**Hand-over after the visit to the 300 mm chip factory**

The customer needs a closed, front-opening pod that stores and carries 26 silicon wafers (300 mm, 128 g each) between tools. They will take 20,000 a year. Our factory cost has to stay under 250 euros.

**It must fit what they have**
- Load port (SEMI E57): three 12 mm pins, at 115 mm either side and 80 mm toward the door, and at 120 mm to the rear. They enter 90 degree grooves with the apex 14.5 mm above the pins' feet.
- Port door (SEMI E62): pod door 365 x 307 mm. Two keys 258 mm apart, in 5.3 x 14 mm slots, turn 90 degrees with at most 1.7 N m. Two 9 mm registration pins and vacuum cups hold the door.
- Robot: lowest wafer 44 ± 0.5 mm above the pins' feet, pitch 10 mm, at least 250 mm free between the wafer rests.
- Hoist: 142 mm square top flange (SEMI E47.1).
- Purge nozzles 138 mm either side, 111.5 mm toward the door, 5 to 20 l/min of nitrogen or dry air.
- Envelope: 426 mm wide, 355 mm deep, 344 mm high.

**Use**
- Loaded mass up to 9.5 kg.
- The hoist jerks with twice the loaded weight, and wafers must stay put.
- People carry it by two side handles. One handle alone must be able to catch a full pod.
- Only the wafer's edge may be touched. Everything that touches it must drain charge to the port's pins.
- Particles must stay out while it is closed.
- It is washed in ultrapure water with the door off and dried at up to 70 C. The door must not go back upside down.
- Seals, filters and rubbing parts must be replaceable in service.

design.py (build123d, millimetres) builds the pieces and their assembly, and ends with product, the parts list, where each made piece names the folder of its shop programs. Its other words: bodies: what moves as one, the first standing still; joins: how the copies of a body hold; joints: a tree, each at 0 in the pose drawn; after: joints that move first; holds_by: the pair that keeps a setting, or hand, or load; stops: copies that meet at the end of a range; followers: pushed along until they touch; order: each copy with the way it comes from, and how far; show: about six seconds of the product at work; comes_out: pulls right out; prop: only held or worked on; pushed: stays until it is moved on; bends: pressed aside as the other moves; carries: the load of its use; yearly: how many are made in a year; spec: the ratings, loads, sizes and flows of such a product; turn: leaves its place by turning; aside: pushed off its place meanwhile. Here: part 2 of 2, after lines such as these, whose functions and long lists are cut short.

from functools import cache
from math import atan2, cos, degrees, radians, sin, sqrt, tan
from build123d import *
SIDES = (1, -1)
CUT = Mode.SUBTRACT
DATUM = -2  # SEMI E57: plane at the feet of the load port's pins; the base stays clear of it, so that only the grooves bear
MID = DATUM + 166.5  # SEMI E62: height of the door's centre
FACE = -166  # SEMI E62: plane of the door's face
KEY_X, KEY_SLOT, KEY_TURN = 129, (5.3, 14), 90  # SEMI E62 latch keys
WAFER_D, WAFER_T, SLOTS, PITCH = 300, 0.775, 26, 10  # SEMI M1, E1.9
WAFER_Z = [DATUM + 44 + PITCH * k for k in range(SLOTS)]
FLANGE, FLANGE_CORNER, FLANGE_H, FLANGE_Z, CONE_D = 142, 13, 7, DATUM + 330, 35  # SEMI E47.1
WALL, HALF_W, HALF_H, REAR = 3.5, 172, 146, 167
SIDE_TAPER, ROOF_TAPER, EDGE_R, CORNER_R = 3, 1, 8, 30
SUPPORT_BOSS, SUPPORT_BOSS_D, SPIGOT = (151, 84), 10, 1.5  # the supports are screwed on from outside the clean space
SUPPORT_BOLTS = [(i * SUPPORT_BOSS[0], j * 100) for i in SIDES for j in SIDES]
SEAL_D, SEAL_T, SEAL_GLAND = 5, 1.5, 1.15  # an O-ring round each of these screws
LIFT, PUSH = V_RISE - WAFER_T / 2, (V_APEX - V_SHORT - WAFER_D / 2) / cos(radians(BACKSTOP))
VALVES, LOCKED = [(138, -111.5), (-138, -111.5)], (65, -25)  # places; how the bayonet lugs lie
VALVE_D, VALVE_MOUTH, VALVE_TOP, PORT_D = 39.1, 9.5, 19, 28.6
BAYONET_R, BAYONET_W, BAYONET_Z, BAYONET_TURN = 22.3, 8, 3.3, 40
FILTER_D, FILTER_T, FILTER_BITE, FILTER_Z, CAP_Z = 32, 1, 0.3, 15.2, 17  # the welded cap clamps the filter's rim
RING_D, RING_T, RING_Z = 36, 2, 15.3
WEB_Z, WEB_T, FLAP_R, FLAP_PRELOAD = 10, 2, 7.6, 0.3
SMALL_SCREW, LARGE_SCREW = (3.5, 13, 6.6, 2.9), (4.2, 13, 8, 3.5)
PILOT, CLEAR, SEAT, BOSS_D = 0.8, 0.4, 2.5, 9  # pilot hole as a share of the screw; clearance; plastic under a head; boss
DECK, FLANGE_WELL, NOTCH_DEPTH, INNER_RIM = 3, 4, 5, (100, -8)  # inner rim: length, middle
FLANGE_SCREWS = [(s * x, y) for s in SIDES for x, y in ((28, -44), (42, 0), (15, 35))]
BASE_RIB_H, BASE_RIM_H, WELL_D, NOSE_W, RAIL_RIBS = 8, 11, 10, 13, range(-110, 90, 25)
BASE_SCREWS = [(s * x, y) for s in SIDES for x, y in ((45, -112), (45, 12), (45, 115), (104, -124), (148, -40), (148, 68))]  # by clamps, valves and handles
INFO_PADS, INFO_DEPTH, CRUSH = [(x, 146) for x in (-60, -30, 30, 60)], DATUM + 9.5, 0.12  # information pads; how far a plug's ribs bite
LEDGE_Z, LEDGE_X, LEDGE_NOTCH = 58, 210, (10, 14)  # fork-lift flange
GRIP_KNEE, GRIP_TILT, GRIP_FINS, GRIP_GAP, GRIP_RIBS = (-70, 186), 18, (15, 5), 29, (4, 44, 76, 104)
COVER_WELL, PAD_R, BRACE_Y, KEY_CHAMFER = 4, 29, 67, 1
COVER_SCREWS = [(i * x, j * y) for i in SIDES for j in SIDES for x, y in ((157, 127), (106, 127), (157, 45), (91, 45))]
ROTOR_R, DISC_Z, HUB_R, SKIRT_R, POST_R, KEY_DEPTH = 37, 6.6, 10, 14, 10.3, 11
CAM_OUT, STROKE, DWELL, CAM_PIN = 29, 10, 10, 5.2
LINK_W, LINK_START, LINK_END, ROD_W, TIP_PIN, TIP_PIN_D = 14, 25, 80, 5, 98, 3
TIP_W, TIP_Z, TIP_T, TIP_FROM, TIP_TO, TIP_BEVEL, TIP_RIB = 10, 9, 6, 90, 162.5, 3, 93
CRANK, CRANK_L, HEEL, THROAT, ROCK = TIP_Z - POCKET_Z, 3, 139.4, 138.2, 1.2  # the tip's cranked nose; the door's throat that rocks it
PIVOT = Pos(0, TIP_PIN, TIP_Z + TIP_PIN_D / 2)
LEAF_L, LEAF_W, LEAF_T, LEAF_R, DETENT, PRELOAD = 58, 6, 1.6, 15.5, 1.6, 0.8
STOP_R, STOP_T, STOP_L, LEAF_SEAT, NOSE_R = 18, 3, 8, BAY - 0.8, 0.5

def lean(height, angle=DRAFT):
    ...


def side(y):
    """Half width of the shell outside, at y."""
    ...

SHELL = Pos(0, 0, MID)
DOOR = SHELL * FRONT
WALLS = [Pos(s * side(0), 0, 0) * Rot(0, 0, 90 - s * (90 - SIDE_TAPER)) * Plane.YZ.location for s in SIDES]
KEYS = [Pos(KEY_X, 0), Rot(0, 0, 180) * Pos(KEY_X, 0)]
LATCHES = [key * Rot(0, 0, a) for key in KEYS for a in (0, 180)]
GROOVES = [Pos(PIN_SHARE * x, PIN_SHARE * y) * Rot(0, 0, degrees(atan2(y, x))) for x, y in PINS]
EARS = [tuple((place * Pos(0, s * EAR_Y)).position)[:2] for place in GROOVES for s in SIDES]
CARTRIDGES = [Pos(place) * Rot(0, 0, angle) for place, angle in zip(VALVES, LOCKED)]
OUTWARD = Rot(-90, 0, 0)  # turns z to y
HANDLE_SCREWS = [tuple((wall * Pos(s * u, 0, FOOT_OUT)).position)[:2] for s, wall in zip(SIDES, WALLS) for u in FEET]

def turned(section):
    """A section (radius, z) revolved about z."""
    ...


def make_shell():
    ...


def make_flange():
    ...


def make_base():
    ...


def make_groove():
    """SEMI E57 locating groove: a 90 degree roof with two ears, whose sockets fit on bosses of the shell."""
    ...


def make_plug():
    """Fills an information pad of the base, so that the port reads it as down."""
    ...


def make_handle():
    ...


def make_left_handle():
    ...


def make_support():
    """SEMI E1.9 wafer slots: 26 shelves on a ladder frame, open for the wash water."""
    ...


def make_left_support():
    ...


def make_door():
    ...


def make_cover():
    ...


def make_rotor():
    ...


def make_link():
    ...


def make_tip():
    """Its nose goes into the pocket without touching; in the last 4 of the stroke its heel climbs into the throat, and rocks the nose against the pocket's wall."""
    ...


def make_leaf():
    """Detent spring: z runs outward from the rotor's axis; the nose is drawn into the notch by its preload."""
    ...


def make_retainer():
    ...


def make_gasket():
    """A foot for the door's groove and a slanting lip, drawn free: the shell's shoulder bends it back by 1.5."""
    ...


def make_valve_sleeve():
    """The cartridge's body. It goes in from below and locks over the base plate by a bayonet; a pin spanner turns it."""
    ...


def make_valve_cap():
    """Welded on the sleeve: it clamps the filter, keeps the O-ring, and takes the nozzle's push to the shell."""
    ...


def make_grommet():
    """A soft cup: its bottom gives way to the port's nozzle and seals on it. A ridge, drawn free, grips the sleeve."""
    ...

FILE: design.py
def make_valve_flap():
    """Umbrella check valve: its bead snaps through the sleeve's web, its rim, drawn free, presses on the web at z = 0."""
    return turned([(0, 1.7), (0, -4.5), (1.1, -4.5), (2, -WEB_T - 0.3), (2, -WEB_T), (1.45, -WEB_T), (1.45, 0.8), (2.5, 0.8), (FLAP_R - 0.6, -FLAP_PRELOAD),
                   (FLAP_R, -FLAP_PRELOAD), (FLAP_R, 0.8 - FLAP_PRELOAD), (2.5, 1.7)])


def make_screw(d, length, head_d, head_h):
    r, point = head_d / 2, 0.8 * d
    with BuildPart() as screw:
        add(turned([(0, -length), (0.1 * d, -length), (d / 2, point - length), (d / 2, 0), (r, 0), (r, 0.55 * head_h), (0.65 * r, head_h), (0, head_h)]))
        with Locations((0, 0, head_h)), PolarLocations(0, 2, angular_range=180):
            Box(d, 0.8, head_h, mode=CUT)
    return screw.part


def make_o_ring(bore, cord):
    return Torus((bore + cord) / 2, cord / 2)


def make_filter():
    """A flat disc as bought, drawn with its rim squeezed as it is between sleeve and cap."""
    port = PORT_D / 2
    return turned([(0, 0), (port, 0), (port + FILTER_BITE, FILTER_BITE), (FILTER_D / 2, FILTER_BITE), (FILTER_D / 2, FILTER_T), (0, FILTER_T)])


def make_wafer():
    with BuildPart() as wafer:
        with BuildSketch():
            Circle(WAFER_D / 2)
            with Locations((0, WAFER_D / 2)):
                Rectangle(sqrt(2), sqrt(2), rotation=45, mode=CUT)
        extrude(amount=WAFER_T)
    return wafer.part


if __name__ == "__main__":
    groove, plug, rotor, link, tip, leaf = make_groove(), make_plug(), make_rotor(), make_link(), make_tip(), make_leaf()
    sleeve, cap, grommet, disc, wafer = make_valve_sleeve(), make_valve_cap(), make_grommet(), make_filter(), make_wafer()
    small, large, o_ring, seal = make_screw(*SMALL_SCREW), make_screw(*LARGE_SCREW), make_o_ring(RING_D, RING_T), make_o_ring(SEAL_D, SEAL_T)
    flip = Rot(180, 0, 0)
    assembly = Compound(children=[
        SHELL * make_shell(),  # Shell-1
        Pos(0, 0, FLANGE_Z) * make_flange(),  # Robot flange-1
        *[Pos(x, y, FLANGE_Z - FLANGE_WELL) * large for x, y in FLANGE_SCREWS],  # Flange screw
        Location() * make_base(),  # Base plate-1
        *[Pos(x, y, BASE_RIB_H - SEAT) * flip * large for x, y in BASE_SCREWS + HANDLE_SCREWS],  # Base screw
        *[place * groove for place in GROOVES],  # Locating groove
        *[Pos(x, y, BASE_RIB_H - SEAT) * flip * large for x, y in EARS],  # Groove screw
        *[Pos(place) * plug for place in INFO_PADS[::2]],  # Info plug
        WALLS[0] * make_handle(),  # Right handle-1
        WALLS[1] * make_left_handle(),  # Left handle-1
        SHELL * make_support(),  # Right wafer support-1
        SHELL * make_left_support(),  # Left wafer support-1
        *[Pos(x, SUPPORT_BOSS[1] + SEAL_GLAND + SEAT, MID + z) * OUTWARD * large for x, z in SUPPORT_BOLTS],  # Support screw
        *[Pos(x, SUPPORT_BOSS[1] + SEAL_GLAND / 2, MID + z) * OUTWARD * seal for x, z in SUPPORT_BOLTS],  # Support O-ring
        *[place * sleeve for place in CARTRIDGES],  # Valve sleeve
        *[place * cap for place in CARTRIDGES],  # Valve cap
        *[place * grommet for place in CARTRIDGES],  # Purge grommet
        Pos(*VALVES[0], WEB_Z + WEB_T) * make_valve_flap(),  # Valve flap-1
        *[Pos(x, y, RING_Z) * o_ring for x, y in VALVES],  # O-ring
        *[Pos(x, y, FILTER_Z) * disc for x, y in VALVES],  # Filter
        DOOR * make_door(),  # Door body-1
        DOOR * make_cover(),  # Door cover-1
        *[DOOR * Pos(x, y, COVER_WELL) * flip * small for x, y in COVER_SCREWS],  # Cover screw
        *[DOOR * key * rotor for key in KEYS],  # Latch rotor
        *[DOOR * place * link for place in LATCHES],  # Latch link
        *[DOOR * place * tip for place in LATCHES],  # Latch tip
        *[DOOR * key * Plane((0, 0, LEAF_SEAT - LEAF_W / 2), x_dir=(0, 1, 0), z_dir=(-1, 0, 0)).location * leaf for key in KEYS],  # Detent spring
        DOOR * make_gasket(),  # Gasket-1
        DOOR * make_retainer(),  # Wafer retainer-1
        *[Pos(0, PUSH, z + LIFT) * wafer for z in WAFER_Z[::5]],  # Wafer
    ])


def moulded(folder, material, finish, **more):
    return {"folder": folder, "material": material, "finish": finish, **more}


def copies(name, count):
    return [f"{name}-{k + 1}" for k in range(count)]


def point(place):
    return [round(v, 3) for v in place.position]


BLACK, BEIGE = "#1c1c1e plastic", "#cdb885 plastic"
UP, DOWN, OUT, IN = [0, 0, 1], [0, 0, -1], [0, -1, 0], [0, 1, 0]
ROTORS = ["left key", "right key"]
LINKS = ["upper left bolt", "lower left bolt", "lower right bolt", "upper right bolt"]
TIPS = [name.replace("bolt", "tip") for name in LINKS]
INWARD = [-1, 1, 1, -1]
WAFERS = copies("Wafer", len(WAFER_Z[::5]))
DOOR_COPIES = ["Door body-1", "Door cover-1", "Gasket-1", "Wafer retainer-1", *copies("Cover screw", 16), *copies("Detent spring", 2)]
DRAWN_IN = {f"{name}-{k + 1}": [0, 0, STROKE * way] for name in ("Latch link", "Latch tip") for k, way in enumerate(INWARD)}

product = {
    "name": "300 mm wafer carrier (FOUP)",
    "yearly": 20000,
    "pieces": {
        "Shell": moulded("shell", "PC ESD", BLACK),
        "Robot flange": moulded("robot_flange", "PC ESD", BLACK),
        "Base plate": moulded("base_plate", "PC", "clear"),
        "Locating groove": moulded("locating_groove", "PEEK ESD", BLACK),
        "Info plug": moulded("info_plug", "PP", "white plastic"),
        "Right handle": moulded("right_handle", "PC", "clear"),
        "Left handle": moulded("left_handle", "PC", "clear"),
        "Right wafer support": moulded("right_wafer_support", "PEEK ESD", BLACK),
        "Left wafer support": moulded("left_wafer_support", "PEEK ESD", BLACK),
        "Valve sleeve": moulded("valve_sleeve", "PC", "clear"),
        "Valve cap": moulded("valve_cap", "PC", "clear"),
        "Purge grommet": moulded("purge_grommet", "rubber FKM", "black rubber"),
        "Valve flap": moulded("valve_flap", "rubber FKM", "black rubber"),
        "Door body": moulded("door_body", "PC ESD", BLACK),
        "Door cover": moulded("door_cover", "PC", "clear"),
        "Latch rotor": moulded("latch_rotor", "PEEK", BEIGE),
        "Latch link": moulded("latch_link", "PEEK", BEIGE),
        "Latch tip": moulded("latch_tip", "PEEK ESD", "#8a7558 plastic"),
        "Detent spring": moulded("detent_spring", "PEEK", BEIGE, flexible=True),
        "Gasket": moulded("gasket", "rubber FKM", "black rubber"),
        "Wafer retainer": moulded("wafer_retainer", "PEEK", BEIGE, flexible=True),
        "Flange screw": {"bought": "TAPPING 4.2x13", "material": "stainless steel 304", "finish": "blackened steel"},
        "Base screw": {"bought": "TAPPING 4.2x13", "material": "stainless steel 304", "finish": "stainless steel"},
        "Cover screw": {"bought": "TAPPING 3.5x13", "material": "stainless steel 304", "finish": "stainless steel"},
        "Groove screw": {"bought": "TAPPING 4.2x13", "material": "stainless steel 304", "finish": "stainless steel"},
        "Support screw": {"bought": "TAPPING 4.2x13", "material": "stainless steel 304", "finish": "stainless steel"},
        "Support O-ring": {"bought": "ORING 5x1.5", "material": "rubber FKM"},
        "O-ring": {"bought": "ORING 36x2", "material": "rubber FKM"},
        "Filter": {"bought": "PTFE membrane filter disc on a porous carrier 32 x 1", "material": "PTFE", "finish": "white plastic", "grams": 0.6},
        "Wafer": {"bought": "silicon wafer 300 x 0.775", "material": "silicon", "finish": "chrome", "grams": 128, "prop": True},
    },
    "bodies": {
        "pod": ["Shell-1"],
        "door": DOOR_COPIES,
        **{name: [f"Latch rotor-{k + 1}"] for k, name in enumerate(ROTORS)},
        **{name: [f"Latch link-{k + 1}"] for k, name in enumerate(LINKS)},
        **{name: [f"Latch tip-{k + 1}"] for k, name in enumerate(TIPS)},
    },
    "joins": [
        ["Gasket-1", "Door body-1", "press"],
        ["Wafer retainer-1", "Door body-1", "snap"],
        ["Wafer retainer-1", "Door body-1", "press"],
        ["Valve flap-1", "Valve sleeve-1", "snap"],
        *[[f"{name}-{k}", f"Valve sleeve-{k}", how] for name, how in (("Valve cap", "weld"), ("Purge grommet", "press")) for k in (1, 2)],
        *[[name, "Base plate-1", "press"] for name in copies("Info plug", 2)],
    ],
    "joints": [
        {"name": "door", "type": "slide", "on": "pod", "moves": "door", "at": point(DOOR), "axis": OUT, "range": [0, 200], "comes_out": True, "after": dict.fromkeys(ROTORS, KEY_TURN)},
        *[{"name": name, "type": "hinge", "on": "door", "moves": name, "at": point(DOOR * key * Pos(0, 0, DISC_Z)), "axis": [0, 1, 0], "range": [0, KEY_TURN],
           "holds_by": [f"Detent spring-{k + 1}", f"Latch rotor-{k + 1}"]} for k, (name, key) in enumerate(zip(ROTORS, KEYS))],
        *[{"name": name, "type": "slide", "on": "door", "moves": name, "at": point(DOOR * place * Pos(0, LINK_END, TIP_Z)), "axis": [0, 0, way], "range": [0, STROKE]}
          for name, place, way in zip(LINKS, LATCHES, INWARD)],
        *[{"name": name, "type": "hinge", "on": link, "moves": name, "at": point(DOOR * place * PIVOT), "axis": [way, 0, 0], "range": [0, ROCK]}
          for name, link, place, way in zip(TIPS, LINKS, LATCHES, INWARD)],
    ],
    # The cam slots drive the bolts both ways, with 0.3 of lost motion
    "followers": [*[{"joint": name, "between": [f"Latch link-{k + 1}", f"Latch rotor-{k // 2 + 1}"], "pushed": True} for k, name in enumerate(LINKS)],
                  *[{"joint": name, "between": [f"Latch tip-{k + 1}", "Door body-1"], "pushed": True} for k, name in enumerate(TIPS)]],
    "stops": [{"joint": name, "at": at, "between": [f"Latch rotor-{k + 1}", "Door body-1"]} for k, name in enumerate(ROTORS) for at in (0, KEY_TURN)],
    "bends": [["Gasket-1", "Shell-1"], *[[f"Detent spring-{k}", f"Latch rotor-{k}"] for k in (1, 2)], *[["Wafer retainer-1", name] for name in WAFERS]],
    "order": [
        *[{"group": f"cartridge {k}", "steps": [
            {"put": [f"Valve sleeve-{k}"]},
            *[{"put": [name], "from": UP, "travel": 20} for name in (*flap, f"O-ring-{k}", f"Filter-{k}", f"Valve cap-{k}")],
            {"put": [f"Purge grommet-{k}"], "from": DOWN, "travel": 15}]} for k, flap in ((1, ["Valve flap-1"]), (2, []))],
        {"group": "pod", "steps": [
            {"put": ["Shell-1"]},
            {"put": copies("Support O-ring", 4), "from": OUT, "travel": 260},
            {"put": ["Right wafer support-1", "Left wafer support-1"], "from": OUT, "travel": 260},
            {"put": copies("Support screw", 4), "from": IN, "travel": 50},
            {"put": ["Robot flange-1"], "from": UP, "travel": 20},
            {"put": copies("Flange screw", 6), "from": UP, "travel": 30},
            {"put": copies("Locating groove", 3), "from": DOWN, "travel": 20},
            {"put": copies("Groove screw", 6), "from": DOWN, "travel": 30},
            *[{"put": [f"{hand} handle-1"], "path": [[-s * lean(10, SIDE_TAPER), 10, 0], [s * 60, 0, 0]]} for s, hand in zip(SIDES, ("Right", "Left"))],
            {"put": ["Base plate-1"], "from": DOWN, "travel": 30},
            {"put": copies("Base screw", len(BASE_SCREWS + HANDLE_SCREWS)), "from": DOWN, "travel": 30},
            {"put": copies("Info plug", 2), "from": DOWN, "travel": 20},
            *[{"put": [f"@cartridge {k + 1}"], "turn": {"at": [x, y, 0], "axis": DOWN, "angle": BAYONET_TURN}, "from": DOWN, "travel": 25} for k, (x, y) in enumerate(VALVES)],
            # In use a robot sets each wafer on its shelves, and the closing door lifts it into the V
            {"put": WAFERS, "from": OUT, "travel": 330}]},
        {"put": ["Door body-1"]},
        {"put": ["Gasket-1", "Wafer retainer-1"], "from": IN, "travel": 30},
        {"put": copies("Detent spring", 2), "from": OUT, "travel": 25},
        {"put": copies("Latch rotor", 2), "from": OUT, "travel": 25},
        *[{"put": [f"Latch tip-{k + 1}"], "from": [0, 0, -way], "travel": 70} for k, way in enumerate(INWARD)],
        {"put": copies("Latch link", 4), "from": OUT, "travel": 25},
        {"put": ["Door cover-1"], "from": OUT, "travel": 20},
        {"put": copies("Cover screw", 16), "from": OUT, "travel": 20},
        {"put": ["@pod"], "from": IN, "travel": 40, "aside": DRAWN_IN},  # door and pod meet with the keys turned and the bolts drawn in
    ],
    "show": [{"move": dict.fromkeys(ROTORS, KEY_TURN), "seconds": 1.2}, {"move": {"door": 200}, "seconds": 1.8},
             {"move": {"door": 0}, "seconds": 1.8}, {"move": dict.fromkeys(ROTORS, 0), "seconds": 1.2}],
    "carries": [{"on": ["Right wafer support-1", "Left wafer support-1"], "newtons": 33}],
    "spec": {
        "wafer": WAFER_D,
        "size": [2 * LEDGE_X, REAR - FACE, FLANGE_Z + FLANGE_H],
        "grams": 4900,  # empty
        "wetted": ["Shell-1", "Door body-1", "Gasket-1", "Wafer retainer-1", "Right wafer support-1", "Left wafer support-1", *copies("Support O-ring", 4), "Valve flap-1",
                   *[copy for name in ("Valve sleeve", "Valve cap", "Purge grommet", "O-ring", "Filter") for copy in copies(name, 2)]],
        "range_c": [15, 70],
        "meets": ["nitrogen", "dry air", "ultrapure water"],
        "work": [{"drive": key, "by": "motor", "out": LINKS[2 * k], "travel": STROKE, "newtons": 2 * 40, "rated": 1700}
                 for k, key in enumerate(ROTORS)],
        "loads": [{"on": "Robot flange-1", "newtons": 180, "way": UP}, *[{"on": f"{hand} handle-1", "newtons": 90, "way": UP} for hand in ("Right", "Left")],
                  {"on": "Right handle-1", "newtons": 82, "way": [1, 0, 0], "at": [side(-20) + GRIP_GAP, -20, 170]},  # a full pod caught by one handle
                  *[{"joint": name, "newton_metres": 1.7} for name in ROTORS]],
        "mates": [["Base plate-1", "FOUP base", [0, 0, DATUM], UP], ["Door cover-1", "FOUP door"], ["Robot flange-1", "hoist flange 142"],
                  ["Right wafer support-1", "wafer slots 300", [0, 0, (WAFER_Z[0] + WAFER_Z[-1] + WAFER_T) / 2], UP]],
    },
}
